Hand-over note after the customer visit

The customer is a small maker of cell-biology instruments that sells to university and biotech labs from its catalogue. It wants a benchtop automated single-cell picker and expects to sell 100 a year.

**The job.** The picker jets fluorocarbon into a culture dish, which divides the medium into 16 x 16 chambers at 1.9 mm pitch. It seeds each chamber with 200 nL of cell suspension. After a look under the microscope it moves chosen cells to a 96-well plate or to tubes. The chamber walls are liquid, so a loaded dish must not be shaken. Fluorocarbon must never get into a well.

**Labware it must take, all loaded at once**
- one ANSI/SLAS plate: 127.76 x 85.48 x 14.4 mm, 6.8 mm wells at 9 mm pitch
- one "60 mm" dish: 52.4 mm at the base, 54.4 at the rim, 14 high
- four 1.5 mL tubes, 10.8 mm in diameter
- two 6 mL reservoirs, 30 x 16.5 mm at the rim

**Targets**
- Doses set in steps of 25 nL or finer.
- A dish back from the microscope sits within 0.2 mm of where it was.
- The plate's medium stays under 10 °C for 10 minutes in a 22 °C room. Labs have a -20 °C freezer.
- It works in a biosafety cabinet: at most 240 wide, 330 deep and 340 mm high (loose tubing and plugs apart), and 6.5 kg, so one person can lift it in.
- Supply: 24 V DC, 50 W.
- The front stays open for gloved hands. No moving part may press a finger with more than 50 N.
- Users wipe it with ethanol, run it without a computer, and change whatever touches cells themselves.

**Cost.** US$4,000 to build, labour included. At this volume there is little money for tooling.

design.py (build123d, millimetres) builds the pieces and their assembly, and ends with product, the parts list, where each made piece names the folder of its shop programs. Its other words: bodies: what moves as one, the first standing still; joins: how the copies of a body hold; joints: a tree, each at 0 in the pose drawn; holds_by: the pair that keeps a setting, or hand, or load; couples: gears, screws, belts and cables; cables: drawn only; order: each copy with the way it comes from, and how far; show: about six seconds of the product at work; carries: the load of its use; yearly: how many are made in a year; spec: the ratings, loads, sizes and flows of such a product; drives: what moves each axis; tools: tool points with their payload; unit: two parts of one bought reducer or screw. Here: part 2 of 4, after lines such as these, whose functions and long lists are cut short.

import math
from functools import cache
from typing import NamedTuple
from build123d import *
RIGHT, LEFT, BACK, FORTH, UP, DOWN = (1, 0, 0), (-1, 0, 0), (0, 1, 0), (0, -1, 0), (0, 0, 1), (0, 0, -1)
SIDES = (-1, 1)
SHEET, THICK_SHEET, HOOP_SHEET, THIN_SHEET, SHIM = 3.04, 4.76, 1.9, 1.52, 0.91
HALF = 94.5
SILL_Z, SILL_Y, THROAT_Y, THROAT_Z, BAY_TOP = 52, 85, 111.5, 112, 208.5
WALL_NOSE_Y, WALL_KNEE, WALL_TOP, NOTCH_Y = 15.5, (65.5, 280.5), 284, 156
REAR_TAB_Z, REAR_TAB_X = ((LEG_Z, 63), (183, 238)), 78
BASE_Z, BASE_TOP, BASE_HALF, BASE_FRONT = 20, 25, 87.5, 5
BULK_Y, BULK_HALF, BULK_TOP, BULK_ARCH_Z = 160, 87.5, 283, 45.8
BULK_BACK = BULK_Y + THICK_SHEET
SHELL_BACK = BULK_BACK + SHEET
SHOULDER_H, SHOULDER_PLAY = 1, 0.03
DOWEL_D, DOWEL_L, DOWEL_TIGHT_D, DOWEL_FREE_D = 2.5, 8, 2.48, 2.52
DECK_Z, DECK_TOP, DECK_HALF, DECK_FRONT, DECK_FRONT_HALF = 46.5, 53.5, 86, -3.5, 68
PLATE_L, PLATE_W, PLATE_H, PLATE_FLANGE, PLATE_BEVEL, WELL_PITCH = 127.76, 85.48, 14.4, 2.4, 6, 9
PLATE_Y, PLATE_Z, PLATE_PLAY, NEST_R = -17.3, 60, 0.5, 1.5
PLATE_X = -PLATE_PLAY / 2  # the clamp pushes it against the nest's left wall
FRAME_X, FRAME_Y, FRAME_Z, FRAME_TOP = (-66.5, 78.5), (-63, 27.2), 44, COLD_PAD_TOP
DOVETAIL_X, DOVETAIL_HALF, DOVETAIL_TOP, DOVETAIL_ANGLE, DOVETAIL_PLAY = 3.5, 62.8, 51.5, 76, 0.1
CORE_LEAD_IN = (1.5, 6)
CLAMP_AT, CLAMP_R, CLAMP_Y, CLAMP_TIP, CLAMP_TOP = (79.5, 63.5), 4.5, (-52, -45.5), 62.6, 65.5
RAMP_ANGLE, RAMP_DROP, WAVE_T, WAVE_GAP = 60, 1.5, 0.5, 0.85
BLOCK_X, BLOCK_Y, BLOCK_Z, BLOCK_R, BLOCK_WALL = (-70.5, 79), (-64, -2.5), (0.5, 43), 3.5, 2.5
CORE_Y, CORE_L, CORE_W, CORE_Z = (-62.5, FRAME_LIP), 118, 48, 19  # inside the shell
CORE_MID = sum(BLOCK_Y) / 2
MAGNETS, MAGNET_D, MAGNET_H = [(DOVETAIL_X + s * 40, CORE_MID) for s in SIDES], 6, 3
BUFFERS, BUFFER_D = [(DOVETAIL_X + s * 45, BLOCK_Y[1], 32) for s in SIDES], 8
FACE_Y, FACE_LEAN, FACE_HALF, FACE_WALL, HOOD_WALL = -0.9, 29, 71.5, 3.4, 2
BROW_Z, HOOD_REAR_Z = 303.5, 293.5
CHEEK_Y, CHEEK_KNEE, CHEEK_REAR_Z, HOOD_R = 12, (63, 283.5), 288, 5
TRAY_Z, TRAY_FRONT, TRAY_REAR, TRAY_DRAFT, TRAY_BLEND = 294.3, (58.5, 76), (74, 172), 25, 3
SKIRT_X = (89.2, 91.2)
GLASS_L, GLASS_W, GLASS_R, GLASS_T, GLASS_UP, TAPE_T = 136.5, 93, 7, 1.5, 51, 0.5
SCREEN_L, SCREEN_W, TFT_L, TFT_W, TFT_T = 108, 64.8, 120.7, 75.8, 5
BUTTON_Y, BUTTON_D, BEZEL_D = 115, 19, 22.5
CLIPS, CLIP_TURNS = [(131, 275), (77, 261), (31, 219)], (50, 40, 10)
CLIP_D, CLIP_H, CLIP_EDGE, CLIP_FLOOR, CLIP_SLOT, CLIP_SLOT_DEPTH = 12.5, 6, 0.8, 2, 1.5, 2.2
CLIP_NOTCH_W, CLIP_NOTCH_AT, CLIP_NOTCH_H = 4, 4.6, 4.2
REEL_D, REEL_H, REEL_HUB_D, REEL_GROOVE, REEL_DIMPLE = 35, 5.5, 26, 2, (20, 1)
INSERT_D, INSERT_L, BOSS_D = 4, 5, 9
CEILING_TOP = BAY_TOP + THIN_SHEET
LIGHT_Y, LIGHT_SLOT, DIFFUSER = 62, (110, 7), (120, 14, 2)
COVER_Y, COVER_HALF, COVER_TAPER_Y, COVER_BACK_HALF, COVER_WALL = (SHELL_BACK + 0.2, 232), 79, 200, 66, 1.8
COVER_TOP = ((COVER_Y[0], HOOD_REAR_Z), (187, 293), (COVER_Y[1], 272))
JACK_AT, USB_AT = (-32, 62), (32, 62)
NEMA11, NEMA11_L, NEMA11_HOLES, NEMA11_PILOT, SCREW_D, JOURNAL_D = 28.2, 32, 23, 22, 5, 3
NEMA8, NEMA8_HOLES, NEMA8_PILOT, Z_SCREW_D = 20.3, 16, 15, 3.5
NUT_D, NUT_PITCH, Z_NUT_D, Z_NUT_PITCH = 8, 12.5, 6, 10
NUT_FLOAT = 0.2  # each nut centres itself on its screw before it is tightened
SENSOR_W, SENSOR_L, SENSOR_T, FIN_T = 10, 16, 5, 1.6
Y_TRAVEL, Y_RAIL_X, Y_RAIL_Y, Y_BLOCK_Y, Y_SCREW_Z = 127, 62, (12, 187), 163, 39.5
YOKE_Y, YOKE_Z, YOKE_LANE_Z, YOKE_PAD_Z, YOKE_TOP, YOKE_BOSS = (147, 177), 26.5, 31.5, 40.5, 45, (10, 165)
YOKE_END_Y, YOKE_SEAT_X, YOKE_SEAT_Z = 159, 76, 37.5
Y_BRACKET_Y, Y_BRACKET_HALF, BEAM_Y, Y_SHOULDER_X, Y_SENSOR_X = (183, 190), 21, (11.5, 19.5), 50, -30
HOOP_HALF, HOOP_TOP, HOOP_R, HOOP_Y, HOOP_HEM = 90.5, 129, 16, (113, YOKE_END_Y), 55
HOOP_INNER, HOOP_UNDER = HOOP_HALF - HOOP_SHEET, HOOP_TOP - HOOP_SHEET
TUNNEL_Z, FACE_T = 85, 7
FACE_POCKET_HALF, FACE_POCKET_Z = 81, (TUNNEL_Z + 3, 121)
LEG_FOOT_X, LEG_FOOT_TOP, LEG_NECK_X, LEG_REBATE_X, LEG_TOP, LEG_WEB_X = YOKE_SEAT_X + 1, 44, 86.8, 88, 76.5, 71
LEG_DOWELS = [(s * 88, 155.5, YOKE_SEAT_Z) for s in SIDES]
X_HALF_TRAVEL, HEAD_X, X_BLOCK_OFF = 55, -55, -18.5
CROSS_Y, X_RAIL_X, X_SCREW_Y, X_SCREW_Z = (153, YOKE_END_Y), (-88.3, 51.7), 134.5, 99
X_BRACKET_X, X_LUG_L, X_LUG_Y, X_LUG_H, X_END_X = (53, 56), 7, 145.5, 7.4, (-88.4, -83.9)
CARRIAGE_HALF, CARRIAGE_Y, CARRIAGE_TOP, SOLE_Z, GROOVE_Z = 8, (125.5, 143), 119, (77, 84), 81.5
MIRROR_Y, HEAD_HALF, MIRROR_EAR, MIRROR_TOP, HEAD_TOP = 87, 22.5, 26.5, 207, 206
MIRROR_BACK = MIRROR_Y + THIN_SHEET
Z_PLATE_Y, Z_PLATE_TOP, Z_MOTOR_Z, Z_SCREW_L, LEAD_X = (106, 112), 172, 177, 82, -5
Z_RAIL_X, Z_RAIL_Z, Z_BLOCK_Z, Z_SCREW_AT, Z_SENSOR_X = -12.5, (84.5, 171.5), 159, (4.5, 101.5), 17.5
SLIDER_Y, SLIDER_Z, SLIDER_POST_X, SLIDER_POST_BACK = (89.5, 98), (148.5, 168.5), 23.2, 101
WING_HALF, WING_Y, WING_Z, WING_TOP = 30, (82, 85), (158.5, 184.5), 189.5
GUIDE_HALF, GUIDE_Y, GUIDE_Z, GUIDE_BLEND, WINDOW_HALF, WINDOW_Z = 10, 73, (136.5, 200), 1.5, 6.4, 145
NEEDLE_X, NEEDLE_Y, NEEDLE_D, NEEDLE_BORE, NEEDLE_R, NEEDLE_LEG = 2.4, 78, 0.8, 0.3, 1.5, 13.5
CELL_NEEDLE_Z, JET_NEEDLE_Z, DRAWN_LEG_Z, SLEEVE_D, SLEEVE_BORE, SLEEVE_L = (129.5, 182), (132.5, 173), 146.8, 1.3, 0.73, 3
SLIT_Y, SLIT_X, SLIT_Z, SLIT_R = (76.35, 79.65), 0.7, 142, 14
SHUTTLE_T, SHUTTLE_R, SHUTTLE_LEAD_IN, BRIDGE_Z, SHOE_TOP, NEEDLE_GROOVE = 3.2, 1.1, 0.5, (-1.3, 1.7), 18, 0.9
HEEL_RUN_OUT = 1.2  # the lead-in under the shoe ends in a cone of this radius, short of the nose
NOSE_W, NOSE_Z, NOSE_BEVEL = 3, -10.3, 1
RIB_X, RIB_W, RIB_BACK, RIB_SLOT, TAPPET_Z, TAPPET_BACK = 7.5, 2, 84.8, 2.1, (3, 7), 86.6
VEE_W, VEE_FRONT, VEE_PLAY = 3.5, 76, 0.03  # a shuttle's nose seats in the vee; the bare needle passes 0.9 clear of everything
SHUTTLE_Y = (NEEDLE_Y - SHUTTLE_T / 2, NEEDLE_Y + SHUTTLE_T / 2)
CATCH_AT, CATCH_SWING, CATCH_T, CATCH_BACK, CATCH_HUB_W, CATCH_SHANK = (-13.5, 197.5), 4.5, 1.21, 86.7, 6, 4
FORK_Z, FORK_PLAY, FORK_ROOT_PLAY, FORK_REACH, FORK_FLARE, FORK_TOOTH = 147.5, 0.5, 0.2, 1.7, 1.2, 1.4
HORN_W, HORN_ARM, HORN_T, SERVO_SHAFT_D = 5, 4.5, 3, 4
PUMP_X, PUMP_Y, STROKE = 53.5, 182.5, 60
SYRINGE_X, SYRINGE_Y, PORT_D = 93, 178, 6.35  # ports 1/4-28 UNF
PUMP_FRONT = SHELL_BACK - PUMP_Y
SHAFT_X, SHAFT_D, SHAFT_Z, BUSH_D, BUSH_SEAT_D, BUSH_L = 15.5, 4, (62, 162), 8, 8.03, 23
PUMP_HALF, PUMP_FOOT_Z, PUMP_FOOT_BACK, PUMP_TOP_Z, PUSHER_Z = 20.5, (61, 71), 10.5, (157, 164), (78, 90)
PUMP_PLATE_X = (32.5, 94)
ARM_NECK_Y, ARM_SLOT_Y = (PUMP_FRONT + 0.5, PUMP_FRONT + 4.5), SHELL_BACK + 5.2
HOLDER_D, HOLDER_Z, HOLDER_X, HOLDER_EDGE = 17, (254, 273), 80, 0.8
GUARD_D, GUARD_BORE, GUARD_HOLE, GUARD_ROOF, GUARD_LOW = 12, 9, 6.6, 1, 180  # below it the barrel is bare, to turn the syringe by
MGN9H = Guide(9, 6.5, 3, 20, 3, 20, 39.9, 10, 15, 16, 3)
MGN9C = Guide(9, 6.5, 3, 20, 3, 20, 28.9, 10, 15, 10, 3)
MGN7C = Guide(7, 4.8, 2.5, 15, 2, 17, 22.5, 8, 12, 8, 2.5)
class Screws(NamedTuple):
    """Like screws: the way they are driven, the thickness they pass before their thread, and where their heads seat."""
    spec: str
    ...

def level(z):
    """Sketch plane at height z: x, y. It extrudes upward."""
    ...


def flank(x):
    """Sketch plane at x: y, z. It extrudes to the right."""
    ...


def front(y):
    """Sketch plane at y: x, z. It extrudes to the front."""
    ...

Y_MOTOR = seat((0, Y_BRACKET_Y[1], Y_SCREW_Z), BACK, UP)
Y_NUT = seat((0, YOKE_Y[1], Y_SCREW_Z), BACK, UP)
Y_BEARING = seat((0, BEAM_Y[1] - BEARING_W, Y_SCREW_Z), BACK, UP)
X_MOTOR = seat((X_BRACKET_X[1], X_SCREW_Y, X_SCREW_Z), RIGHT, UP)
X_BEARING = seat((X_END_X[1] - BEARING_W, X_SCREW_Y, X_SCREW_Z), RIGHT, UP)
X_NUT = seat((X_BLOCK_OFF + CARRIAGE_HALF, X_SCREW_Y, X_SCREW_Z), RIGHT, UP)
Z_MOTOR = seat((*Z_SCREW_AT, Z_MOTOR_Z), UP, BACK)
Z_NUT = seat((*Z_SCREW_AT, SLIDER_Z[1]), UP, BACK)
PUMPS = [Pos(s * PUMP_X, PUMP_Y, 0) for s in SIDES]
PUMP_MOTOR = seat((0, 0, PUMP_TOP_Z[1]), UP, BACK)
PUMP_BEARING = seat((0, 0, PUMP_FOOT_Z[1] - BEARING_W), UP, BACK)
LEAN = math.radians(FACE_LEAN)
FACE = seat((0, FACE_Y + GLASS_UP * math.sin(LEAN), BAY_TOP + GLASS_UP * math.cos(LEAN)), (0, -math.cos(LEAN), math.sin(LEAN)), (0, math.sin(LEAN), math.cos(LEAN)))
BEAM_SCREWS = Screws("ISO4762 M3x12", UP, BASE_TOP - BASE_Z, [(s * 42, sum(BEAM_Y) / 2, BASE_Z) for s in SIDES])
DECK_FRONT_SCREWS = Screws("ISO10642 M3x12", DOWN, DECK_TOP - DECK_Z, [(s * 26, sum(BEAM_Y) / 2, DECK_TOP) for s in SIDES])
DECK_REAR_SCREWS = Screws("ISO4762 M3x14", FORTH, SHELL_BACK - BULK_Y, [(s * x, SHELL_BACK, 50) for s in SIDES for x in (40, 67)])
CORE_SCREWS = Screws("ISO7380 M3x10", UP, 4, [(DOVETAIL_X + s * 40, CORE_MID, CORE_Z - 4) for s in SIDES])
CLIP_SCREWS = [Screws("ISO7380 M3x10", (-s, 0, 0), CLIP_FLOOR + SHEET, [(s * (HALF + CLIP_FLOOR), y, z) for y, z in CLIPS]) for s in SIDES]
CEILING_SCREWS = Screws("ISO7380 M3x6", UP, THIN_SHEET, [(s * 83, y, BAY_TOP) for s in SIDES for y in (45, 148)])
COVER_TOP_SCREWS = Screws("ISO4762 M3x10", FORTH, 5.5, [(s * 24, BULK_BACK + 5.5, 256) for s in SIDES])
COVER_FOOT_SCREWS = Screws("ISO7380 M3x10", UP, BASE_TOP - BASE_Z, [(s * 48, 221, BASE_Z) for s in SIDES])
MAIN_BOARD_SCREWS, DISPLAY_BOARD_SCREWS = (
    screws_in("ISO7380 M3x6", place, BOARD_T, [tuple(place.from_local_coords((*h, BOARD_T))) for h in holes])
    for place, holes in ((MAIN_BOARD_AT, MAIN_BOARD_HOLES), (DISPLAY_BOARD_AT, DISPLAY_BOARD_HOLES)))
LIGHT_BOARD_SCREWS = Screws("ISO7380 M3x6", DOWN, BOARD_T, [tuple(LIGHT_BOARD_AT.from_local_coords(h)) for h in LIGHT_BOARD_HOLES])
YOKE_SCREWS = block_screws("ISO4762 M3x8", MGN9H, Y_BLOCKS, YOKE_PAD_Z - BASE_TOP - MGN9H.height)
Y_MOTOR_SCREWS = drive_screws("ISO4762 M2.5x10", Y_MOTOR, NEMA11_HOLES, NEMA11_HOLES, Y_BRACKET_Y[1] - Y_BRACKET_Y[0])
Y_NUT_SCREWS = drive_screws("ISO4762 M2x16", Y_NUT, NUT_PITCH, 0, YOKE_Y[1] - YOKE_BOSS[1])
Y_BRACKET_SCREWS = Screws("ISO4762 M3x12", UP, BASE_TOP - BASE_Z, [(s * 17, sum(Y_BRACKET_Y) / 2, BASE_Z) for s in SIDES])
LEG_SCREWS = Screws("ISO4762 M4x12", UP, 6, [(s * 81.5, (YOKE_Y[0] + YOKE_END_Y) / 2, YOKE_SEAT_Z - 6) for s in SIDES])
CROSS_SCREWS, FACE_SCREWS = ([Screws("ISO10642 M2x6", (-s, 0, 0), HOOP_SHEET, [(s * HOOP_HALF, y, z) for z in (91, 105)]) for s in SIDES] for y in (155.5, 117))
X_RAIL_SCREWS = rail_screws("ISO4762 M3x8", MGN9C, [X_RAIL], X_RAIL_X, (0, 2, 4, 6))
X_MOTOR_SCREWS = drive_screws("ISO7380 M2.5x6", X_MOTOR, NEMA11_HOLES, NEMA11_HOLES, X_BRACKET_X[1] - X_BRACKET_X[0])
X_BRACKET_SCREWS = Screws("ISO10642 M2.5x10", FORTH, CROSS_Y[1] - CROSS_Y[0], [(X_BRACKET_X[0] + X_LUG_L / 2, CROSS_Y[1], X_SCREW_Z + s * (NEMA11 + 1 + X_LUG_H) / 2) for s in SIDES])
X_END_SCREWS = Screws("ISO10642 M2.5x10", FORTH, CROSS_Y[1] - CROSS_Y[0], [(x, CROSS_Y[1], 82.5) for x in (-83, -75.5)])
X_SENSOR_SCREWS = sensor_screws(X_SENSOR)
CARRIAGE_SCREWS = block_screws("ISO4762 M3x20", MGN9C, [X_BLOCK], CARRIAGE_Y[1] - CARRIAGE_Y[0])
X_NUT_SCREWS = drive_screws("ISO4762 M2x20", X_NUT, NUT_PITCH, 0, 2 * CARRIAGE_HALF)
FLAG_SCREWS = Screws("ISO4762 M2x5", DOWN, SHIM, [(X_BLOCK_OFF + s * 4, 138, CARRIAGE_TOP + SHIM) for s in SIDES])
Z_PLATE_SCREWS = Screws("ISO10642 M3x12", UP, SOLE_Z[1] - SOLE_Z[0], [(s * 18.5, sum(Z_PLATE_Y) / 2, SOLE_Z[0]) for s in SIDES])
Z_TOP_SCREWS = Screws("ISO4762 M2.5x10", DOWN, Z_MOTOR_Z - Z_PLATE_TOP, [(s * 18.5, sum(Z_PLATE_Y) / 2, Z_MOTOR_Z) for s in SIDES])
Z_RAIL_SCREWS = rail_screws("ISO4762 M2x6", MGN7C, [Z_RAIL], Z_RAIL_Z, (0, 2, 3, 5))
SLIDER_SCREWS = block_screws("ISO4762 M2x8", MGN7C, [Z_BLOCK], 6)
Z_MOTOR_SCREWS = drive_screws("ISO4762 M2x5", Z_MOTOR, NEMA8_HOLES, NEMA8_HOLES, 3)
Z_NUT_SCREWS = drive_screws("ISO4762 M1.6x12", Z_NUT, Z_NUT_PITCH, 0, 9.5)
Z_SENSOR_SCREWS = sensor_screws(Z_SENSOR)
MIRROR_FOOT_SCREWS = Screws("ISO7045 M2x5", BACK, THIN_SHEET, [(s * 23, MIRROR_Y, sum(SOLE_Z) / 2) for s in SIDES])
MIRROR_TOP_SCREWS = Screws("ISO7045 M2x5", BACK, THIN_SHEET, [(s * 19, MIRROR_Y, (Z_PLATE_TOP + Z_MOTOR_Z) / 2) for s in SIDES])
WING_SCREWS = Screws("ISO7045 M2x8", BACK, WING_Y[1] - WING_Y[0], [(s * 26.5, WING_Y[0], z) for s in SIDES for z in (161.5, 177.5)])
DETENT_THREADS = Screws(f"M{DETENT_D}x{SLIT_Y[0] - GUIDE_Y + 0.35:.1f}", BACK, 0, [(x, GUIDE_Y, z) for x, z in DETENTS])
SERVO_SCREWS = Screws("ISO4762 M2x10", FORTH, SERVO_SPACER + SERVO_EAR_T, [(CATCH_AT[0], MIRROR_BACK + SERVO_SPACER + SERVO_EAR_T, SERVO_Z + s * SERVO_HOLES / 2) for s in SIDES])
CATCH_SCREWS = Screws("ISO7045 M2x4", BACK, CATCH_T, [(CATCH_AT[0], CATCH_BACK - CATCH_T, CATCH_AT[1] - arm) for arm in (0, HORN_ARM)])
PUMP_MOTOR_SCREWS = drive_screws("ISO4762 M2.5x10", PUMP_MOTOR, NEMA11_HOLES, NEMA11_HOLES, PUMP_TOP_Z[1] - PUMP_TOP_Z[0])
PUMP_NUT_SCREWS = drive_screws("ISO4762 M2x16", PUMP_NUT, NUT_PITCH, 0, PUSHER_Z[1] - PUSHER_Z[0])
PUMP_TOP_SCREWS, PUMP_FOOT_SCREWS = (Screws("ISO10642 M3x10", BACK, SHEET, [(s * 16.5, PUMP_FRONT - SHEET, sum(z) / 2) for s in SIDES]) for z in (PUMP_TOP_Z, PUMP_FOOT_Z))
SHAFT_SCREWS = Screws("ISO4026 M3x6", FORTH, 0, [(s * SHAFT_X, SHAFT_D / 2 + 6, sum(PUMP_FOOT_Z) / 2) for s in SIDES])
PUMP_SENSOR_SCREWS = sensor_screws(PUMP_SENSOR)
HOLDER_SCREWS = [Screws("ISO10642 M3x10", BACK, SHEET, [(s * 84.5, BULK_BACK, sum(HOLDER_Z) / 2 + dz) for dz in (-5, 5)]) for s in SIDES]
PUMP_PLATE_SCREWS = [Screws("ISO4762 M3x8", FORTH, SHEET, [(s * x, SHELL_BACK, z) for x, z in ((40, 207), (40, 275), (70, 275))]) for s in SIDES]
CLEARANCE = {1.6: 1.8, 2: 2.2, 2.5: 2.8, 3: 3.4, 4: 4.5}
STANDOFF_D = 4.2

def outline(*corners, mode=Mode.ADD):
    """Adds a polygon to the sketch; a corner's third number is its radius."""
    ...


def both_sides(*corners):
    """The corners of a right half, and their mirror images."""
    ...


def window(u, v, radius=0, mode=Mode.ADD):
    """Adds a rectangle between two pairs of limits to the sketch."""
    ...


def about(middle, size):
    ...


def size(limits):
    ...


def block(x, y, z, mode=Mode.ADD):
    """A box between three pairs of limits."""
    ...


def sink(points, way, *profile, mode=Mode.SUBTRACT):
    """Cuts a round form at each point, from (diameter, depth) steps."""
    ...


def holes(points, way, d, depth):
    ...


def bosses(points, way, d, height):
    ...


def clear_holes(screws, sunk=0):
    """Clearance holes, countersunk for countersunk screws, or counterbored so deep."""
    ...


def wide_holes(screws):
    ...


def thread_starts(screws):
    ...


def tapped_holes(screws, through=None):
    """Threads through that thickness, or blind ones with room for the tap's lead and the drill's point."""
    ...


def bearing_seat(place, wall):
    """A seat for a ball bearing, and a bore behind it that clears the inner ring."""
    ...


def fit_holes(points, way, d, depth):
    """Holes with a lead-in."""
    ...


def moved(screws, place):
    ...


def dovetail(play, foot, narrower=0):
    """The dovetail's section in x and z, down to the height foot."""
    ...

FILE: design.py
def make_plate_clamp():
    """The ramp on its finger wedges the plate's flange down and to the left; a wave washer keeps it there."""
    x, z = CLAMP_AT
    edge, flange, lean = PLATE_X + PLATE_L / 2, PLATE_Z + PLATE_FLANGE, 1 / math.tan(math.radians(RAMP_ANGLE))
    heel = edge + RAMP_DROP * lean
    with BuildPart() as lever:
        with BuildSketch(front(CLAMP_Y[1])) as side:
            outline((x, flange), (x, CLAMP_TOP), (CLAMP_TIP, CLAMP_TOP, 1), (CLAMP_TIP, flange + (edge - CLAMP_TIP) / lean), (heel, flange - RAMP_DROP),
                    (heel + 1, flange - RAMP_DROP), (heel + 3, flange, 2.2))
            with Locations(CLAMP_AT):
                Circle(CLAMP_R)
            fillet(side.vertices().filter_by_position(Axis.X, x - CLAMP_R, x - 1), 2.2)
        extrude(amount=size(CLAMP_Y))
        holes([(x, CLAMP_Y[0], z)], BACK, 3, size(CLAMP_Y))  # M3
    return lever.part


def make_cooling_core():
    """A chilled mass, whose top slides into the plate frame with a tapered nose."""
    taper, nose = CORE_LEAD_IN
    with BuildPart() as core:
        for y, narrower in ((CORE_Y[0], 0), (CORE_Y[1] - nose, 0), (CORE_Y[1], taper)):
            with BuildSketch(front(y)):
                outline(*dovetail(DOVETAIL_PLAY, BLOCK_Z[1] + 0.3, narrower))
        loft(ruled=True)
        with BuildSketch(Plane((DOVETAIL_X, CORE_MID, CORE_Z))):
            RectangleRounded(CORE_L, CORE_W, 4)
        extrude(amount=FRAME_Z - CORE_Z)
        holes([(*p, DOVETAIL_TOP - DOVETAIL_PLAY) for p in MAGNETS], DOWN, MAGNET_D + 0.1, MAGNET_H + 0.1)
        tapped_holes(CORE_SCREWS)
    return core.part


def block_room(gap):
    """Adds the inside of the block's shell to the sketch."""
    inset = BLOCK_WALL + gap
    window((BLOCK_X[0] + inset, BLOCK_X[1] - inset), (BLOCK_Y[0] + inset, BLOCK_Y[1] - inset), 2)


def make_block_shell():
    floor = BLOCK_Z[0] + BLOCK_WALL
    with BuildPart() as shell:
        with BuildSketch(level(BLOCK_Z[0])):
            window(BLOCK_X, BLOCK_Y, BLOCK_R)
        extrude(amount=size(BLOCK_Z))
        fillet(shell.edges().group_by(Axis.Z)[0] + shell.edges().group_by(Axis.Z)[-1], 1)
        with BuildSketch(level(floor)):
            block_room(0)
        extrude(amount=size(BLOCK_Z), mode=Mode.SUBTRACT)
        bosses([(x, y, floor) for x, y, _ in CORE_SCREWS.at], UP, 12, CORE_Z - floor)
        bosses(BUFFERS, BACK, BUFFER_D, -BLOCK_Y[1] - 0.1)  # they stop on the skirt, and keep the core off the deck
        clear_holes(CORE_SCREWS, CORE_Z)
    return shell.part


def make_foam_pad():
    floor = BLOCK_Z[0] + BLOCK_WALL
    with BuildPart() as pad:
        with BuildSketch(level(floor)):
            block_room(0.1)
            with Locations(*(p[:2] for p in CORE_SCREWS.at)):
                Circle(6.25, mode=Mode.SUBTRACT)
        extrude(amount=CORE_Z - floor)
    return pad.part


def make_foam_liner():
    with BuildPart() as liner:
        with BuildSketch(level(CORE_Z)):
            block_room(0.1)
            with Locations((DOVETAIL_X, CORE_MID)):
                RectangleRounded(CORE_L, CORE_W, 4, mode=Mode.SUBTRACT)
        extrude(amount=(BLOCK_Z[1] - CORE_Z) / 2)
    return liner.part


# ---------------------------------------------------------------- hood and rear cover

def hood_form(wall, face_wall, half):
    """The hood's faceted body, drawn in by a wall: a leaning face, two cheeks, a falling top and two bevels."""
    high, low, rear = BROW_Z + 8, BAY_TOP - bool(wall), SHELL_BACK - wall
    cheek_lean = (CHEEK_KNEE[0] - CHEEK_Y) / (CHEEK_KNEE[1] - BAY_TOP)
    brow_y = FACE_Y + (BROW_Z - BAY_TOP) * math.tan(LEAN)
    with BuildPart() as form:
        for x, y, lean in both_sides((HALF, CHEEK_Y, cheek_lean), (FACE_HALF, FACE_Y, math.tan(LEAN))):
            y += face_wall / math.cos(LEAN)
            with BuildSketch(flank(x)):
                outline((y + (low - BAY_TOP) * lean, low), (rear, low), (rear, high), (y + (high - BAY_TOP) * lean, high))
        loft(ruled=True)
        top = Plane((0, brow_y, BROW_Z), z_dir=(0, BROW_Z - HOOD_REAR_Z, SHELL_BACK - brow_y))
        split(bisect_by=top.offset(-wall), keep=Keep.BOTTOM)
        for s in SIDES:
            brow, knee, tail = Vector(s * FACE_HALF, brow_y, BROW_Z), Vector(s * HALF, *CHEEK_KNEE), Vector(s * HALF, SHELL_BACK, CHEEK_REAR_Z)
            split(bisect_by=Plane(knee, z_dir=(knee - brow).cross(tail - knee) * s).offset(-wall), keep=Keep.BOTTOM)
        if half < HALF:
            block((-half, half), (FACE_Y, rear), (low, high), Mode.INTERSECT)
    return form.part


def tray_form(wall, deeper=0):
    """The sunk tray in the hood's top, grown by a wall, or carried on below its floor."""
    floor = TRAY_Z - wall
    with BuildPart() as form:
        for z in (floor - deeper, BROW_Z):
            grow = wall + (z - floor) * math.tan(math.radians(TRAY_DRAFT))
            with BuildSketch(level(z)):
                outline(*both_sides((TRAY_FRONT[0] + grow, TRAY_FRONT[1] - grow, 3 + grow), (TRAY_REAR[0] + grow, TRAY_REAR[1] + grow)))
        loft(ruled=True)
    return form.part


def hood_skin():
    """The hood as a solid, with its edges and its tray's rim blended. The rim runs out toward the rear, so the tray is cut too deep and its floor put back."""
    form, tray = hood_form(0, 0, HALF), tray_form(0, TRAY_BLEND + 1)
    with BuildPart() as skin:
        add(form)
        fillet([e for e in skin.edges() if e.center().Z > BAY_TOP + 1 and e.center().Y < SHELL_BACK - 1], HOOD_R)
        floor = skin.part.split(level(TRAY_Z), Keep.BOTTOM)
        add(tray, mode=Mode.SUBTRACT)
        fillet([e for e in skin.edges(Select.LAST) if min((e @ t).Z for t in (0, 1)) > HOOD_REAR_Z - 0.1 and e.center().Y < SHELL_BACK - 1], TRAY_BLEND)
        add(floor)
    return skin.part


def make_hood():
    skin, room, under_tray = hood_skin(), hood_form(HOOD_WALL, FACE_WALL, SKIRT_X[0]), tray_form(HOOD_WALL)
    gap = 0.3
    with BuildPart() as hood:
        add(skin)
        add(room - under_tray, mode=Mode.SUBTRACT)
        for s in SIDES:  # the side walls lie flush in these recesses
            with BuildSketch(flank(s * SKIRT_X[1])):
                outline((WALL_NOSE_Y - 2 * gap, BAY_TOP), (SHELL_BACK, BAY_TOP), (SHELL_BACK, WALL_TOP + gap), (NOTCH_Y, WALL_TOP + gap), (WALL_KNEE[0] - gap, WALL_KNEE[1] + gap, 4))
            extrude(amount=s * 5, mode=Mode.SUBTRACT)
        block((-HALF, HALF), (BULK_Y - gap, SHELL_BACK), (BAY_TOP, BULK_TOP + gap), Mode.SUBTRACT)
        with BuildSketch(FACE):
            RectangleRounded(GLASS_L + 0.8, GLASS_W + 0.8, GLASS_R + 0.4)
        extrude(amount=-(GLASS_T + TAPE_T), mode=Mode.SUBTRACT)
        with BuildSketch(FACE):
            RectangleRounded(TFT_L + 1.5, TFT_W + 1.5, 1.5)
        extrude(amount=-FACE_WALL - 1, mode=Mode.SUBTRACT)
        holes([(0, BUTTON_Y, TRAY_Z)], DOWN, BUTTON_D + 0.4, HOOD_WALL)
        for s in SIDES:  # bosses for brass inserts
            points = [(s * SKIRT_X[1], y, z) for y, z in CLIPS]
            bosses(points, (-s, 0, 0), BOSS_D, 9)
            holes(points, (-s, 0, 0), INSERT_D, 7)
        for x, y, _ in CEILING_SCREWS.at:
            block((x, math.copysign(SKIRT_X[0] + 1, x)), about(y, BOSS_D), (CEILING_TOP, CEILING_TOP + 9))
        bosses(thread_starts(CEILING_SCREWS), UP, BOSS_D, 9)
        holes(thread_starts(CEILING_SCREWS), UP, INSERT_D, 7)
    return hood.part


def make_display_tape():
    """Foam tape that bonds the display's bezel into the hood."""
    with BuildPart() as tape:
        with BuildSketch():
            RectangleRounded(GLASS_L, GLASS_W, GLASS_R)
            RectangleRounded(TFT_L + 1.5, TFT_W + 1.5, 1.5, mode=Mode.SUBTRACT)
        extrude(amount=TAPE_T)
    return tape.part


def make_bay_ceiling():
    half = SKIRT_X[0] - 0.5
    with BuildPart() as ceiling:
        with BuildSketch(level(BAY_TOP)):
            outline(*both_sides((FACE_HALF - 1, 6, 2), (half, 16, 2), (half, BULK_Y - 0.4, 2)))
            with Locations((0, LIGHT_Y)):
                SlotOverall(*LIGHT_SLOT, mode=Mode.SUBTRACT)
        extrude(amount=THIN_SHEET)
        wide_holes(CEILING_SCREWS)
        holes([(x, y, BAY_TOP) for x, y, _ in DISPLAY_BOARD_SCREWS.at + LIGHT_BOARD_SCREWS.at], UP, STANDOFF_D, THIN_SHEET)
    return ceiling.part


def make_diffuser():
    with BuildPart() as strip:
        with BuildSketch():
            RectangleRounded(*DIFFUSER[:2], 2)
        extrude(amount=DIFFUSER[2])
    return strip.part


def make_tube_clip():
    """A slotted knob that grips the tube; its screw also holds the hood."""
    with BuildPart() as clip:
        Cylinder(CLIP_D / 2, CLIP_H, align=(Align.CENTER, Align.CENTER, Align.MIN))
        chamfer(clip.edges().sort_by(Axis.Z)[-1], CLIP_EDGE)
        clear_holes(CLIP_SCREWS[0]._replace(at=[(0, 0, CLIP_FLOOR)], way=DOWN), CLIP_H)
        block(about(0, CLIP_SLOT), about(0, CLIP_D + 2), (CLIP_H - CLIP_SLOT_DEPTH, CLIP_H), Mode.SUBTRACT)
        with BuildSketch():  # a notch toward the front, under its cap
            SlotCenterPoint((CLIP_NOTCH_AT + CLIP_D / 2, 0), (CLIP_NOTCH_AT, 0), CLIP_NOTCH_W)
        extrude(amount=CLIP_NOTCH_H, mode=Mode.SUBTRACT)
    return clip.part


def tube_reel_profile():
    rim, hub, (dimple, depth) = REEL_D / 2, REEL_HUB_D / 2, REEL_DIMPLE
    return [(0, 0), (hub, 0), (hub, REEL_GROOVE), (rim, REEL_GROOVE), (rim, REEL_H - CLIP_EDGE), (rim - CLIP_EDGE, REEL_H), (dimple / 2, REEL_H), (dimple / 2, REEL_H - depth), (0, REEL_H - depth)]


def make_tube_reel():
    """The cell tube's slack is wound on its hub, between its rim and the wall."""
    with BuildPart() as reel:
        with BuildSketch(Plane.XZ):
            outline(*tube_reel_profile())
        revolve(axis=Axis.Z)
        clear_holes(CLIP_SCREWS[0]._replace(at=[(0, 0, CLIP_FLOOR)], way=DOWN), REEL_H)
    return reel.part


def cover_form(wall):
    """The rear cover's body, drawn in by a wall."""
    y0, y1, low = COVER_Y[0] - bool(wall), COVER_Y[1] - wall, BASE_Z - bool(wall)
    (_, z0), (ridge, z1), (_, z2) = COVER_TOP
    with BuildPart() as form:
        with BuildSketch(level(low)):
            outline(*both_sides((COVER_HALF - wall, y0), (COVER_HALF - wall, COVER_TAPER_Y - wall / 5), (COVER_BACK_HALF - wall * 2 / 3, y1)))
        extrude(amount=z0 - low)
        with BuildSketch(flank(-COVER_HALF)):
            outline((y0, low), (y1, low), (y1, z2 - wall * 2 / 3), (ridge - wall / 3, z1 - wall), (y0, z0 - wall))
        extrude(amount=2 * COVER_HALF, mode=Mode.INTERSECT)
        fillet([e for e in form.edges() if e.center().Y > y0 + 1 and e.center().Z > low + 1], 4 - wall)
    return form.part

def make_rear_cover():
    outside, room = cover_form(0), cover_form(COVER_WALL)
    back = COVER_Y[1]
    with BuildPart() as cover:
        add(outside)
        fillet(cover.edges().filter_by(Axis.X).group_by(Axis.Y)[0].sort_by(Axis.Z)[-1], 1)
        add(room, mode=Mode.SUBTRACT)
        bosses(thread_starts(COVER_TOP_SCREWS), BACK, 10.5, back - BULK_BACK - 1)
        clear_holes(COVER_TOP_SCREWS, back - BULK_BACK)
        for x, y, _ in COVER_FOOT_SCREWS.at:
            block(about(x, BOSS_D + 1), (y - BOSS_D / 2 - 0.5, back - 1), (BASE_TOP, BASE_TOP + 9))
        holes(thread_starts(COVER_FOOT_SCREWS), UP, INSERT_D, 7)
        with BuildSketch(flank(-HALF)):  # the pushers' arms run in these slits, which no finger enters
            window((COVER_Y[0] - 5, ARM_SLOT_Y), (PUSHER_Z[0] - 3, PUSHER_Z[1] + STROKE + 3), 2)
        extrude(amount=2 * HALF, mode=Mode.SUBTRACT)
        with BuildSketch(front(back)):  # vents and sockets
            with Locations((0, 110), (0, 222)), GridLocations(48, 7, 2, 5):
                SlotOverall(38, 2.5)
            with Locations(JACK_AT):
                Circle(4.15)
            with Locations(USB_AT):
                Circle(8.2)
        extrude(amount=COVER_WALL, mode=Mode.SUBTRACT)
    return cover.part


# ---------------------------------------------------------------- Y axis and gantry

def make_yoke():
    """Joins the gantry's legs under the deck, and dips under the hanging tubes; the left guide block lies against its channel's inner wall."""
    pad_in, pad_out, web = Y_RAIL_X - 11, Y_RAIL_X + 11, 4.5
    with BuildPart() as yoke:
        with BuildSketch(level(YOKE_Z)):
            fin = about(Y_SENSOR_X, FIN_T)
            outline((HOOP_HALF, YOKE_Y[0]), (HOOP_HALF, YOKE_END_Y), (pad_out, YOKE_END_Y, 2.2), (pad_out, YOKE_Y[1], 1),
                    (fin[1], YOKE_Y[1], 2.2), (fin[1], YOKE_Y[1] + 8), (fin[0], YOKE_Y[1] + 8), (fin[0], YOKE_Y[1], 2.2),
                    (-pad_out, YOKE_Y[1], 1), (-pad_out, YOKE_END_Y, 2.2), (-HOOP_HALF, YOKE_END_Y), (-HOOP_HALF, YOKE_Y[0]))
        extrude(amount=YOKE_PAD_Z - YOKE_Z)
        with BuildSketch(front(YOKE_Y[1] + 8)):
            window((web - pad_in, pad_in - web), (YOKE_LANE_Z, YOKE_PAD_Z))
            for x in ((pad_in, pad_out), (-pad_out, MGN9H.block_w / 2 - Y_RAIL_X)):
                window(x, (YOKE_Z, BASE_TOP + MGN9H.height))
            for s in SIDES:
                window((s * YOKE_SEAT_X, s * HOOP_HALF), (YOKE_SEAT_Z, YOKE_PAD_Z))
        extrude(amount=size(YOKE_Y) + 8, mode=Mode.SUBTRACT)
        block((-YOKE_BOSS[0], YOKE_BOSS[0]), (YOKE_BOSS[1], YOKE_Y[1]), (YOKE_LANE_Z, YOKE_TOP))
        fit_holes([tuple(Y_NUT.origin)], FORTH, NUT_D + NUT_FLOAT, Y_NUT_SCREWS.grip)
        fit_holes(LEG_DOWELS, DOWN, DOWEL_TIGHT_D, YOKE_SEAT_Z - YOKE_Z)
        clear_holes(Y_NUT_SCREWS)
        clear_holes(YOKE_SCREWS)
        clear_holes(LEG_SCREWS, YOKE_SEAT_Z - LEG_SCREWS.grip - YOKE_Z)
    return yoke.part


def make_y_motor_bracket():
    top = Y_SCREW_Z + NEMA11 / 2 + 0.4
    with BuildPart() as bracket:
        with BuildSketch(front(Y_BRACKET_Y[1])):
            outline(*both_sides((Y_BRACKET_HALF, BASE_TOP), (Y_BRACKET_HALF, Y_SCREW_Z, 3), (NEMA11 / 2 + 0.4, top, 2)))
        extrude(amount=size(Y_BRACKET_Y))
        fit_holes([tuple(Y_MOTOR.origin)], FORTH, NEMA11_PILOT, size(Y_BRACKET_Y))  # NEMA 11 face
        clear_holes(Y_MOTOR_SCREWS)
        tapped_holes(Y_BRACKET_SCREWS)
    return bracket.part


def make_front_beam():
    """Props the deck's front, steadies the Y screw and stops the yoke."""
    with BuildPart() as beam:
        block(about(0, 2 * (Y_SHOULDER_X - SHOULDER_PLAY)), BEAM_Y, (BASE_TOP, DECK_Z))
        bearing_seat(Y_BEARING, size(BEAM_Y))
        tapped_holes(BEAM_SCREWS)
        tapped_holes(DECK_FRONT_SCREWS)
    return beam.part


def hoop_leg_corners():
    """A side's lower end in y and z: it is cut back round the cross plate's leg."""
    return [(HOOP_Y[0], HOOP_HEM, 2), (YOKE_Y[0] - 0.5, HOOP_HEM, 2), (YOKE_Y[0] - 0.5, TUNNEL_Z, 2), (HOOP_Y[1], TUNNEL_Z, 2)]


def make_gantry_hoop():
    """A cover that springs over the cross plate and holds the face; it takes no part in the gantry's alignment."""
    with BuildPart() as hoop:
        with BuildSketch(front(HOOP_Y[1])):
            outline(*both_sides((HOOP_HALF, HOOP_HEM), (HOOP_HALF, HOOP_TOP, HOOP_R + HOOP_SHEET)))
            outline(*both_sides((HOOP_INNER, HOOP_HEM), (HOOP_INNER, HOOP_UNDER, HOOP_R)), mode=Mode.SUBTRACT)
        extrude(amount=size(HOOP_Y))
        with BuildSketch(flank(-HOOP_HALF)):
            outline(*hoop_leg_corners(), (HOOP_Y[1], HOOP_TOP), (HOOP_Y[0], HOOP_TOP))
        extrude(amount=2 * HOOP_HALF, mode=Mode.INTERSECT)
        for screws in (*CROSS_SCREWS, *FACE_SCREWS):
            clear_holes(screws)
    return hoop.part


def arch_outline(*corners):
    """Adds a plate that fills the hoop to the sketch; the corners are the right half of its lower edge."""
    outline(*both_sides(*corners, (HOOP_INNER, HOOP_UNDER - 0.2, HOOP_R + 0.2)))


def make_gantry_face():
    with BuildPart() as face:
        with BuildSketch(front(HOOP_Y[0] + FACE_T)):
            arch_outline((DECK_HALF, TUNNEL_Z, 5), (DECK_HALF, TUNNEL_Z - 7), (HOOP_INNER, TUNNEL_Z - 7))
        extrude(amount=FACE_T)
        with BuildSketch(front(HOOP_Y[0] + FACE_T)):
            window((-FACE_POCKET_HALF, FACE_POCKET_HALF), FACE_POCKET_Z, 8)
        extrude(amount=FACE_T - 2, mode=Mode.SUBTRACT)
        for screws in FACE_SCREWS:
            tapped_holes(screws)
    return face.part


def make_cross_plate():
    """The gantry's portal in one piece: its legs go down beside the deck and stand on the yoke, each on a dowel. A ribbon lies in the rebate of each leg."""
    foot = (LEG_FOOT_X, LEG_FOOT_TOP), (LEG_FOOT_X, YOKE_SEAT_Z), (HOOP_HALF, YOKE_SEAT_Z), (HOOP_HALF, LEG_TOP)
    rail_edge = X_SCREW_Z - MGN9C.rail_w / 2
    with BuildPart() as plate:
        with BuildSketch(front(CROSS_Y[1])):
            arch_outline((LEG_WEB_X, SOLE_Z[0], 6), (LEG_NECK_X, HOOP_HEM + 1, 6), (LEG_NECK_X, LEG_FOOT_TOP, 2.2), *foot, (HOOP_INNER, TUNNEL_Z - 1, 6))
        extrude(amount=size(CROSS_Y))
        with BuildSketch(front(CROSS_Y[0])):
            outline((LEG_REBATE_X, LEG_FOOT_TOP, 2.2), *foot, (LEG_REBATE_X, LEG_TOP))
            mirror(about=Plane.YZ)
        extrude(amount=CROSS_Y[0] - YOKE_Y[0])
        block((-HOOP_INNER, X_RAIL_X[1]), (CROSS_Y[0] - SHOULDER_H, CROSS_Y[0]), (rail_edge - 5, rail_edge))  # the X rail's shoulder
        fit_holes(LEG_DOWELS, UP, DOWEL_FREE_D, DOWEL_L / 2 + 1.5)
        clear_holes(X_BRACKET_SCREWS)
        clear_holes(X_END_SCREWS)
        tapped_holes(LEG_SCREWS, LEG_FOOT_TOP - YOKE_SEAT_Z)
        tapped_holes(X_RAIL_SCREWS, size(CROSS_Y))
        tapped_holes(X_SENSOR_SCREWS, size(CROSS_Y))
        for screws in CROSS_SCREWS:
            tapped_holes(screws)
    return plate.part


def make_x_motor_bracket():
    """A thin flange for the motor, with a lug above and below it for the screws."""
    low, high = about(X_SCREW_Z, NEMA11 + 1)
    nose = X_SCREW_Y - NEMA11 / 2 - 0.2
    with BuildPart() as bracket:
        with BuildSketch(flank(X_BRACKET_X[0])):
            outline((nose, low, 2), (X_LUG_Y, low, 2.2), (X_LUG_Y, low - X_LUG_H), (CROSS_Y[0], low - X_LUG_H),
                    (CROSS_Y[0], high + X_LUG_H), (X_LUG_Y, high + X_LUG_H), (X_LUG_Y, high, 2.2), (nose, high, 2))
        extrude(amount=size(X_BRACKET_X))
        for z in ((low - X_LUG_H, low), (high, high + X_LUG_H)):
            block((X_BRACKET_X[0], X_BRACKET_X[0] + X_LUG_L), (X_LUG_Y, CROSS_Y[0]), z)
        fit_holes([tuple(X_MOTOR.origin)], LEFT, NEMA11_PILOT, size(X_BRACKET_X))  # NEMA 11 face
        clear_holes(X_MOTOR_SCREWS)
        tapped_holes(X_BRACKET_SCREWS)
    return bracket.part


def make_x_end_bracket():
    """Reaches round under the guide block to the X screw's free end."""
    under, (nose, neck) = X_SCREW_Z - MGN9C.block_w / 2 - 1, about(X_SCREW_Y, 14)
    with BuildPart() as bracket:
        with BuildSketch(flank(X_END_X[0])):
            outline((nose, SOLE_Z[0], 6), (CROSS_Y[0], SOLE_Z[0]), (CROSS_Y[0], under), (neck, under, 2.2), (neck, X_SCREW_Z + 7, 6), (nose, X_SCREW_Z + 7, 6))
        extrude(amount=size(X_END_X))
        block((X_END_X[0], -72), (X_LUG_Y, CROSS_Y[0]), (SOLE_Z[0], under))
        bearing_seat(X_BEARING, size(X_END_X))
        tapped_holes(X_END_SCREWS)
    return bracket.part


# ---------------------------------------------------------------- head

def make_x_carriage():
    """An upright on the guide block, with a ledge against the block's side, and a sole that reaches forward under the gantry's face."""
    left, right = about(X_BLOCK_OFF, 2 * CARRIAGE_HALF)
    with BuildPart() as carriage:
        with BuildSketch(level(SOLE_Z[0])):
            outline((left, MIRROR_BACK), (MIRROR_EAR, MIRROR_BACK), (MIRROR_EAR, Z_PLATE_Y[1] + 4, 3), (right, X_LUG_Y - 0.5), (left, X_LUG_Y - 0.5))
        extrude(amount=size(SOLE_Z))
        block((left, right), CARRIAGE_Y, (SOLE_Z[1], CARRIAGE_TOP))
        block((left, right), (CARRIAGE_Y[1], X_LUG_Y - 0.5), (SOLE_Z[1], X_SCREW_Z - MGN9C.block_w / 2))
        with BuildSketch(level(SOLE_Z[1])):  # the head's ribbon passes under the gantry's face
            window(about(LEAD_X, 9), (Z_PLATE_Y[0] - 1, CARRIAGE_Y[0]), 4.3)
        extrude(amount=GROOVE_Z - SOLE_Z[1], mode=Mode.SUBTRACT)
        fit_holes([tuple(X_NUT.origin)], LEFT, NUT_D + NUT_FLOAT, 2 * CARRIAGE_HALF)
        for screws in (CARRIAGE_SCREWS, X_NUT_SCREWS, Z_PLATE_SCREWS):
            clear_holes(screws)
        tapped_holes(FLAG_SCREWS)
        tapped_holes(MIRROR_FOOT_SCREWS)
    return carriage.part


def make_x_flag():
    x, root = X_BLOCK_OFF, CARRIAGE_Y[1]
    with BuildPart() as flag:
        with BuildSketch(level(CARRIAGE_TOP)):
            outline((x - 7.5, root - 10, 1), (x + 13, root - 10, 1), (x + 13, CROSS_Y[0] - 0.7, 1), (x + 6.7, CROSS_Y[0] - 0.7, 1), (x + 6.7, root, 1), (x - 7.5, root, 1))
        extrude(amount=SHIM)
        clear_holes(FLAG_SCREWS)
    return flag.part


def make_z_plate():
    with BuildPart() as plate:
        block((-HEAD_HALF, HEAD_HALF), Z_PLATE_Y, (SOLE_Z[1], Z_PLATE_TOP))
        block((-HEAD_HALF, Z_RAIL_X - MGN7C.rail_w / 2), (Z_PLATE_Y[0] - SHOULDER_H, Z_PLATE_Y[0]), (SOLE_Z[1], Z_PLATE_TOP))  # the Z rail's shoulder
        with BuildSketch(front(Z_PLATE_Y[1])):
            outline((-8, SOLE_Z[1]), (13, SOLE_Z[1]), (13, 146, 7), (-8, 146, 7))
        extrude(amount=size(Z_PLATE_Y), mode=Mode.SUBTRACT)
        tapped_holes(Z_RAIL_SCREWS, size(Z_PLATE_Y))
        tapped_holes(Z_SENSOR_SCREWS, size(Z_PLATE_Y))
        tapped_holes(Z_PLATE_SCREWS)
        tapped_holes(Z_TOP_SCREWS)
    return plate.part


def make_z_motor_plate():
    thickness = Z_MOTOR_Z - Z_PLATE_TOP
    with BuildPart() as plate:
        with BuildSketch(level(Z_PLATE_TOP)):
            window((-HEAD_HALF, HEAD_HALF), (MIRROR_BACK, Z_PLATE_Y[1] + 1), 1)
        extrude(amount=thickness)
        fit_holes([tuple(Z_MOTOR.origin)], DOWN, NEMA8_PILOT, thickness)  # NEMA 8 face
        clear_holes(Z_MOTOR_SCREWS, thickness - Z_MOTOR_SCREWS.grip)
        clear_holes(Z_TOP_SCREWS)
        tapped_holes(MIRROR_TOP_SCREWS)
    return plate.part


def make_z_slider():
    """Rides behind the head plate, and reaches round its edges with two posts; the nut's boss lies against the guide block's side."""
    back = Z_PLATE_Y[0] - 0.5
    with BuildPart() as slider:
        with BuildSketch(front(SLIDER_POST_BACK)):
            outline(*both_sides((HEAD_HALF, SLIDER_Z[0], 1), (HEAD_HALF, WING_Z[0], 2.2), (WING_HALF, WING_Z[0]), (WING_HALF, WING_Z[1]), (SLIDER_POST_X, WING_Z[1]), (SLIDER_POST_X, SLIDER_Z[1], 2.2)))
        extrude(amount=SLIDER_POST_BACK - WING_Y[1])
        for y in ((WING_Y[1], SLIDER_Y[0]), (SLIDER_Y[1], SLIDER_POST_BACK)):
            block((-SLIDER_POST_X, SLIDER_POST_X), y, (SLIDER_Z[0], WING_Z[1]), Mode.SUBTRACT)
            block((-WING_HALF, WING_HALF), y, (SLIDER_Z[0], WING_Z[0]), Mode.SUBTRACT)
        block((Z_RAIL_X + MGN7C.block_w / 2, Z_SCREW_AT[0] + 7.5), (SLIDER_Y[1], back), (SLIDER_Z[1] - Z_NUT_SCREWS.grip, SLIDER_Z[1]))
        block(about(Z_SENSOR_X, FIN_T), (SLIDER_Y[1], back), (SLIDER_Z[0], SLIDER_Z[0] + 3.5))
        holes([tuple(Z_NUT.origin)], DOWN, Z_NUT_D + NUT_FLOAT, Z_NUT_SCREWS.grip)
        clear_holes(Z_NUT_SCREWS)
        clear_holes(SLIDER_SCREWS, size(SLIDER_Y) - SLIDER_SCREWS.grip)
        tapped_holes(WING_SCREWS)
    return slider.part


def make_head_plate():
    """A polished sheet that keeps splashes off the Z slide; the catch's servo hangs behind it."""
    with BuildPart() as plate:
        with BuildSketch(front(MIRROR_BACK)):
            outline(*both_sides((MIRROR_EAR, SOLE_Z[0], 1.5), (MIRROR_EAR, SOLE_Z[1], 1.5), (HEAD_HALF, SOLE_Z[1], 1), (HEAD_HALF, MIRROR_TOP, 3)))
            horn_outline(HORN_W + 2, Mode.SUBTRACT)
        extrude(amount=THIN_SHEET)
        clear_holes(MIRROR_FOOT_SCREWS)
        clear_holes(MIRROR_TOP_SCREWS)
        tapped_holes(SERVO_SCREWS, THIN_SHEET)
    return plate.part


def horn_outline(width, mode=Mode.ADD):
    """Adds the servo's hanging arm, so wide, to the sketch."""
    with Locations((CATCH_AT[0], CATCH_AT[1] - HORN_ARM / 2)):
        SlotCenterToCenter(HORN_ARM, width, rotation=90, mode=mode)


def fork_corners(side):
    """One fork of the catch, from its top down. It is laid out round that side's tappet, and swung back to the middle."""
    gap = size(TAPPET_Z) / 2 + FORK_PLAY
    root, tip, mouth = RIB_X - RIB_W / 2 - FORK_ROOT_PLAY, RIB_X + FORK_REACH, gap + FORK_FLARE
    upper = [(root, mouth + FORK_TOOTH), (tip, mouth + FORK_TOOTH), (tip, mouth), (tip - FORK_FLARE, gap), (root, gap)]
    pivot = Vector(CATCH_AT)
    swung = [Vector(side * x, FORK_Z + z) for x, z in (*upper, *((x, -z) for x, z in reversed(upper)))]
    return [tuple(pivot + (corner - pivot).rotate(Axis.Z, -side * CATCH_SWING))[:2] for corner in swung]


def make_needle_catch():
    """Hangs between the holder and the head plate. Swung to one side, its flared fork takes that shuttle's tappet from up to 1.7 off its height."""
    (x, z), hub, shank = CATCH_AT, CATCH_HUB_W / 2, CATCH_SHANK / 2
    left, right = (fork_corners(s)[1:-1] for s in SIDES)
    with BuildPart() as catch:
        with BuildSketch(front(CATCH_BACK)):
            outline((x, z + hub), (shank, z + hub, hub + 1), (shank, right[0][1], 1), *right, *reversed(left), (-shank, left[0][1], 1), (-shank, z - hub, 2), (x, z - hub))
            horn_outline(CATCH_HUB_W)
        extrude(amount=CATCH_T)
        clear_holes(CATCH_SCREWS)
    return catch.part


def vee_corners():
    """A guide's section in x and y, about its needle: the two flanks take the bevels of a shuttle's nose."""
    apex, back = SHUTTLE_T / 2 - NOSE_BEVEL + NOSE_W / 2 + VEE_PLAY, SLIT_Y[1] - NEEDLE_Y
    return both_sides((VEE_W / 2, VEE_FRONT - NEEDLE_Y), (VEE_W / 2, apex - VEE_W / 2), (apex - back, back))


def make_needle_holder(slotted=True):
    """Each shuttle slides in a slit of the guide. The upper plunger holds it parked; drawn, the lower one presses its nose into a vee, and it slips at about 1.5 N."""
    top = GUIDE_Z[1]
    with BuildPart() as holder:
        with BuildSketch(front(WING_Y[1])):
            outline(*both_sides((GUIDE_HALF, GUIDE_Z[0], 1), (GUIDE_HALF, WINDOW_Z + 1, 4), (WING_HALF - 7, WING_Z[0], 4), (WING_HALF, WING_Z[0], 1), (WING_HALF, WING_TOP, 1),
                                (GUIDE_HALF, WING_TOP, 2.2), (GUIDE_HALF, top)))
        extrude(amount=size(WING_Y))
        with BuildSketch(front(WING_Y[0])):
            outline(*both_sides((GUIDE_HALF, GUIDE_Z[0], 1), (GUIDE_HALF, top)))
        extrude(amount=WING_Y[0] - GUIDE_Y)
        with BuildSketch(front(SLIT_Y[1])):
            window((-WINDOW_HALF, WINDOW_HALF), (WINDOW_Z, WING_Z[1]), 2.2)
        extrude(amount=SLIT_Y[1] - GUIDE_Y, mode=Mode.SUBTRACT)
        with BuildSketch(level(GUIDE_Z[0])):  # the guide's front edges are rounded
            window((-GUIDE_HALF, GUIDE_HALF), (GUIDE_Y, GUIDE_Y + GUIDE_BLEND))
            window((-GUIDE_HALF, GUIDE_HALF), (GUIDE_Y, WING_Y[0]), GUIDE_BLEND, Mode.SUBTRACT)
        extrude(amount=size(GUIDE_Z), mode=Mode.SUBTRACT)
        with BuildSketch(front(SLIT_Y[1])):  # a web between the two slits ties the front bars to the back
            outline((SLIT_X, top), (SLIT_X, SLIT_Z, SLIT_R), (SLIT_X + 2 * SLIT_R, SLIT_Z), (SLIT_X + 2 * SLIT_R, top))
            mirror(about=Plane.YZ)
        extrude(amount=size(SLIT_Y), mode=Mode.SUBTRACT)
        with BuildSketch(level(GUIDE_Z[0])):
            for s in SIDES:
                outline(*((s * NEEDLE_X + x, NEEDLE_Y + y) for x, y in vee_corners()))
        extrude(amount=WINDOW_Z - GUIDE_Z[0], mode=Mode.SUBTRACT)
        if slotted:
            with BuildSketch(front(WING_Y[1])):  # a shuttle's rib runs in each slot, and stops on its end
                for s in SIDES:
                    SlotCenterPoint((s * RIB_X, top), (s * RIB_X, DRAWN_LEG_Z + TAPPET_Z[0] + RIB_SLOT / 2), RIB_SLOT)
            extrude(amount=WING_Y[1] - SLIT_Y[1], mode=Mode.SUBTRACT)
        clear_holes(WING_SCREWS)
        tapped_holes(DETENT_THREADS)
    return holder.part


def shuttle(side, bevelled=True):
    """It is built about the height of the needle's leg."""
    (inner, outer), shoe, (under, over) = about(NEEDLE_X, NOSE_W), RIB_X - RIB_W / 2, BRIDGE_Z
    face, back, half, lead = *SHUTTLE_Y, NEEDLE_GROOVE / 2, SHUTTLE_LEAD_IN
    with BuildPart() as slider:
        with BuildSketch(front(back)):
            outline((inner, over), (inner, NOSE_Z + NOSE_W / 2), (outer, NOSE_Z + NOSE_W / 2), (outer, under, SHUTTLE_R), (GUIDE_HALF, under), (GUIDE_HALF, SHOE_TOP), (shoe, SHOE_TOP), (shoe, over, SHUTTLE_R))
            with Locations((NEEDLE_X, NOSE_Z + NOSE_W / 2)):
                Circle(NOSE_W / 2)
        extrude(amount=SHUTTLE_T)
        if bevelled:
            chamfer([e for e in slider.edges().group_by(Axis.Y)[-1] if e.center().Z < under + 0.01], NOSE_BEVEL)
            with BuildSketch(flank(0)):  # both ends ride under the plungers' pins
                for z, way in ((NOSE_Z, 1), (SHOE_TOP, -1)):
                    outline((face, z), (face + lead, z), (face, z + way * lead))
            extrude(amount=GUIDE_HALF, mode=Mode.SUBTRACT)
            with BuildSketch(flank(shoe)):  # the shoe's heel rides under the upper pin as a fresh shuttle is pushed in
                outline((face, under), (face + lead, under), (face, under + lead))
            extrude(amount=GUIDE_HALF - shoe, mode=Mode.SUBTRACT)
            sink([(shoe, face, under + lead - HEEL_RUN_OUT)], BACK, (2 * HEEL_RUN_OUT, 0), (0, HEEL_RUN_OUT))
            with BuildSketch(front(NEEDLE_Y + NEEDLE_D / 2)):
                outline((NEEDLE_X - half, NOSE_Z), (NEEDLE_X - half, half, NEEDLE_R + half), (GUIDE_HALF, half), (GUIDE_HALF, -half), (NEEDLE_X + half, -half, NEEDLE_R - half), (NEEDLE_X + half, NOSE_Z))
            extrude(amount=SHUTTLE_T, mode=Mode.SUBTRACT)
        for heights, y in (((TAPPET_Z[0], SHOE_TOP - 1), RIB_BACK), (TAPPET_Z, TAPPET_BACK)):
            with BuildSketch(front(y)):
                with Locations((RIB_X, sum(heights) / 2)):
                    SlotOverall(size(heights), RIB_W, rotation=90)
            extrude(amount=y - back)
        if side < 0:
            mirror(about=Plane.YZ, mode=Mode.REPLACE)
    return slider.part


def make_cell_shuttle():
    return shuttle(-1)


def make_jet_shuttle():
    return shuttle(1)


def needle(heights, side, bore):
    """An L of fine tube, its tip on the z axis."""
    tip, bend = heights
    with BuildPart() as tube:
        with BuildLine() as path:
            FilletPolyline((0, 0, tip), (0, 0, bend), (side * NEEDLE_LEG, 0, bend), radius=NEEDLE_R)
        with BuildSketch(level(tip)):
            Circle(NEEDLE_D / 2)
            Circle(bore / 2, mode=Mode.SUBTRACT)
        sweep(path=path.line)
    return tube.part


def make_cell_needle():
    return needle(CELL_NEEDLE_Z, -1, NEEDLE_BORE)


def make_jet_needle():
    return needle(JET_NEEDLE_Z, 1, NEEDLE_BORE)


# ---------------------------------------------------------------- syringe pumps

def pump_plate_corners():
    """The right-hand plate in x and z; its edge fills the side wall's notches."""
    (_, low_top), (high, high_top) = REAR_TAB_Z
    inner, outer, tab = *PUMP_PLATE_X, REAR_TAB_X - 0.5
    return [(inner, DECK_Z - 1, 2), (tab, DECK_Z - 1, 2), (tab, low_top + 0.5, 1), (outer, low_top + 0.5, 2), (outer, high - 0.5, 2), (tab, high - 0.5, 1),
            (tab, high_top + 0.5, 1), (outer, high_top + 0.5, 2), (outer, BULK_TOP, 2), (inner, BULK_TOP, 2)]


def pump_plate(side):
    k = SIDES.index(side)
    with BuildPart() as plate:
        with BuildSketch(front(SHELL_BACK)):
            outline(*((side * x, z, r) for x, z, r in pump_plate_corners()))
            window(about(side * PUMP_X, 24), (80, 148), 6, Mode.SUBTRACT)
            window(about(side * PUMP_X, 24), (216, 264), 6, Mode.SUBTRACT)
        extrude(amount=SHEET)
        for screws in (moved(PUMP_TOP_SCREWS, PUMPS[k]), moved(PUMP_FOOT_SCREWS, PUMPS[k]), HOLDER_SCREWS[k], PUMP_PLATE_SCREWS[k], DECK_REAR_SCREWS):
            clear_holes(screws)
    return plate.part


def make_left_pump_plate():
    return pump_plate(-1)


def make_right_pump_plate():
    return pump_plate(1)

def make_pump_top_block():
    with BuildPart() as top:
        with BuildSketch(level(PUMP_TOP_Z[0])):
            outline(*both_sides((PUMP_HALF, PUMP_FRONT), (PUMP_HALF, -PUMP_FRONT, 5)))
        extrude(amount=size(PUMP_TOP_Z))
        fit_holes([tuple(PUMP_MOTOR.origin)], DOWN, NEMA11_PILOT, size(PUMP_TOP_Z))  # NEMA 11 face
        fit_holes([(s * SHAFT_X, 0, PUMP_TOP_Z[0]) for s in SIDES], UP, SHAFT_D, size(PUMP_TOP_Z))
        clear_holes(PUMP_MOTOR_SCREWS)
        tapped_holes(PUMP_TOP_SCREWS)
    return top.part


def make_pump_foot_block():
    with BuildPart() as foot:
        with BuildSketch(level(PUMP_FOOT_Z[0])):
            outline(*both_sides((PUMP_HALF, PUMP_FRONT), (PUMP_HALF, PUMP_FOOT_BACK, 2)))
        extrude(amount=size(PUMP_FOOT_Z))
        bearing_seat(PUMP_BEARING, size(PUMP_FOOT_Z))
        fit_holes([(s * SHAFT_X, 0, PUMP_FOOT_Z[1]) for s in SIDES], DOWN, SHAFT_D, size(PUMP_FOOT_Z))
        tapped_holes(Screws(f"M3x{PUMP_FOOT_BACK - 0.8}", FORTH, 0, [(x, PUMP_FOOT_BACK, z) for x, _, z in SHAFT_SCREWS.at]))
        tapped_holes(PUMP_FOOT_SCREWS)
        tapped_holes(PUMP_SENSOR_SCREWS)
    return foot.part


def make_pusher():
    """Drawn for the right-hand pump; the left one is the same piece turned over. Its arm is cranked, and leaves the cover by a thin neck along the pump plate."""
    tip, arm, end, waist, neck = SYRINGE_X - PUMP_X, about(SYRINGE_Y - PUMP_Y, 8), SHAFT_X + 6, 9.5, ARM_NECK_Y
    with BuildPart() as pusher:
        with BuildSketch(level(-size(PUSHER_Z) / 2)):
            outline((-end, arm[0], 5), (-8, arm[0], 3), (-5, -waist, 3), (5, -waist, 3), (8, arm[0], 3), (end - 8, arm[0], 3), (end - 3, neck[0], 3), (tip - 6, neck[0], 4),
                    (tip + 4, arm[0] + 1, 3.5), (tip + 4, arm[1], 3.9), (tip - 4, arm[1], 3.9), (end + 6, neck[1], 3), (end, neck[1], 1.7), (end, 6, 3),
                    (8, waist, 6), (FIN_T / 2, waist, 2), (FIN_T / 2, PUMP_FOOT_BACK + 4.5), (-FIN_T / 2, PUMP_FOOT_BACK + 4.5), (-FIN_T / 2, waist, 2), (-8, waist, 6), (-end, 6, 4))
        extrude(amount=size(PUSHER_Z))
        top = size(PUSHER_Z) / 2
        fit_holes([(s * SHAFT_X, 0, top) for s in SIDES], DOWN, BUSH_SEAT_D, 2 * top)
        fit_holes([(0, 0, top)], DOWN, NUT_D + NUT_FLOAT, 2 * top)
        clear_holes(moved(PUMP_NUT_SCREWS, Pos(0, 0, -sum(PUSHER_Z) / 2)))
        holes([(tip, sum(arm) / 2, top)], DOWN, CLEARANCE[3], 2 * top)
    return pusher.part


def make_syringe_holder():
    """The syringe screws in from below and the tube's adapter from above; the left one is turned over."""
    inner, foot, half = HOLDER_X - SYRINGE_X, SHELL_BACK - SYRINGE_Y, size(HOLDER_Z) / 2
    with BuildPart() as holder:
        with BuildSketch(level(-half)):
            outline((inner, foot), (-5, foot), (-3, -HOLDER_D / 2, 4), (0, -HOLDER_D / 2), (0, HOLDER_D / 2), (inner, HOLDER_D / 2, 5))
            Circle(HOLDER_D / 2)
        extrude(amount=2 * half)
        chamfer(holder.edges().group_by(Axis.Z)[0] + holder.edges().group_by(Axis.Z)[-1], HOLDER_EDGE)
        holes([(0, 0, half)], DOWN, PORT_D, 2 * half)  # 1/4-28 UNF
        for z, way in ((half, DOWN), (-half, UP)):  # whichever face is below takes the guard's roof
            holes([(0, 0, z)], way, GUARD_D + 0.4, GUARD_ROOF)
        tapped_holes(moved(HOLDER_SCREWS[1], Pos(-SYRINGE_X, -SYRINGE_Y, -sum(HOLDER_Z) / 2)))
    return holder.part
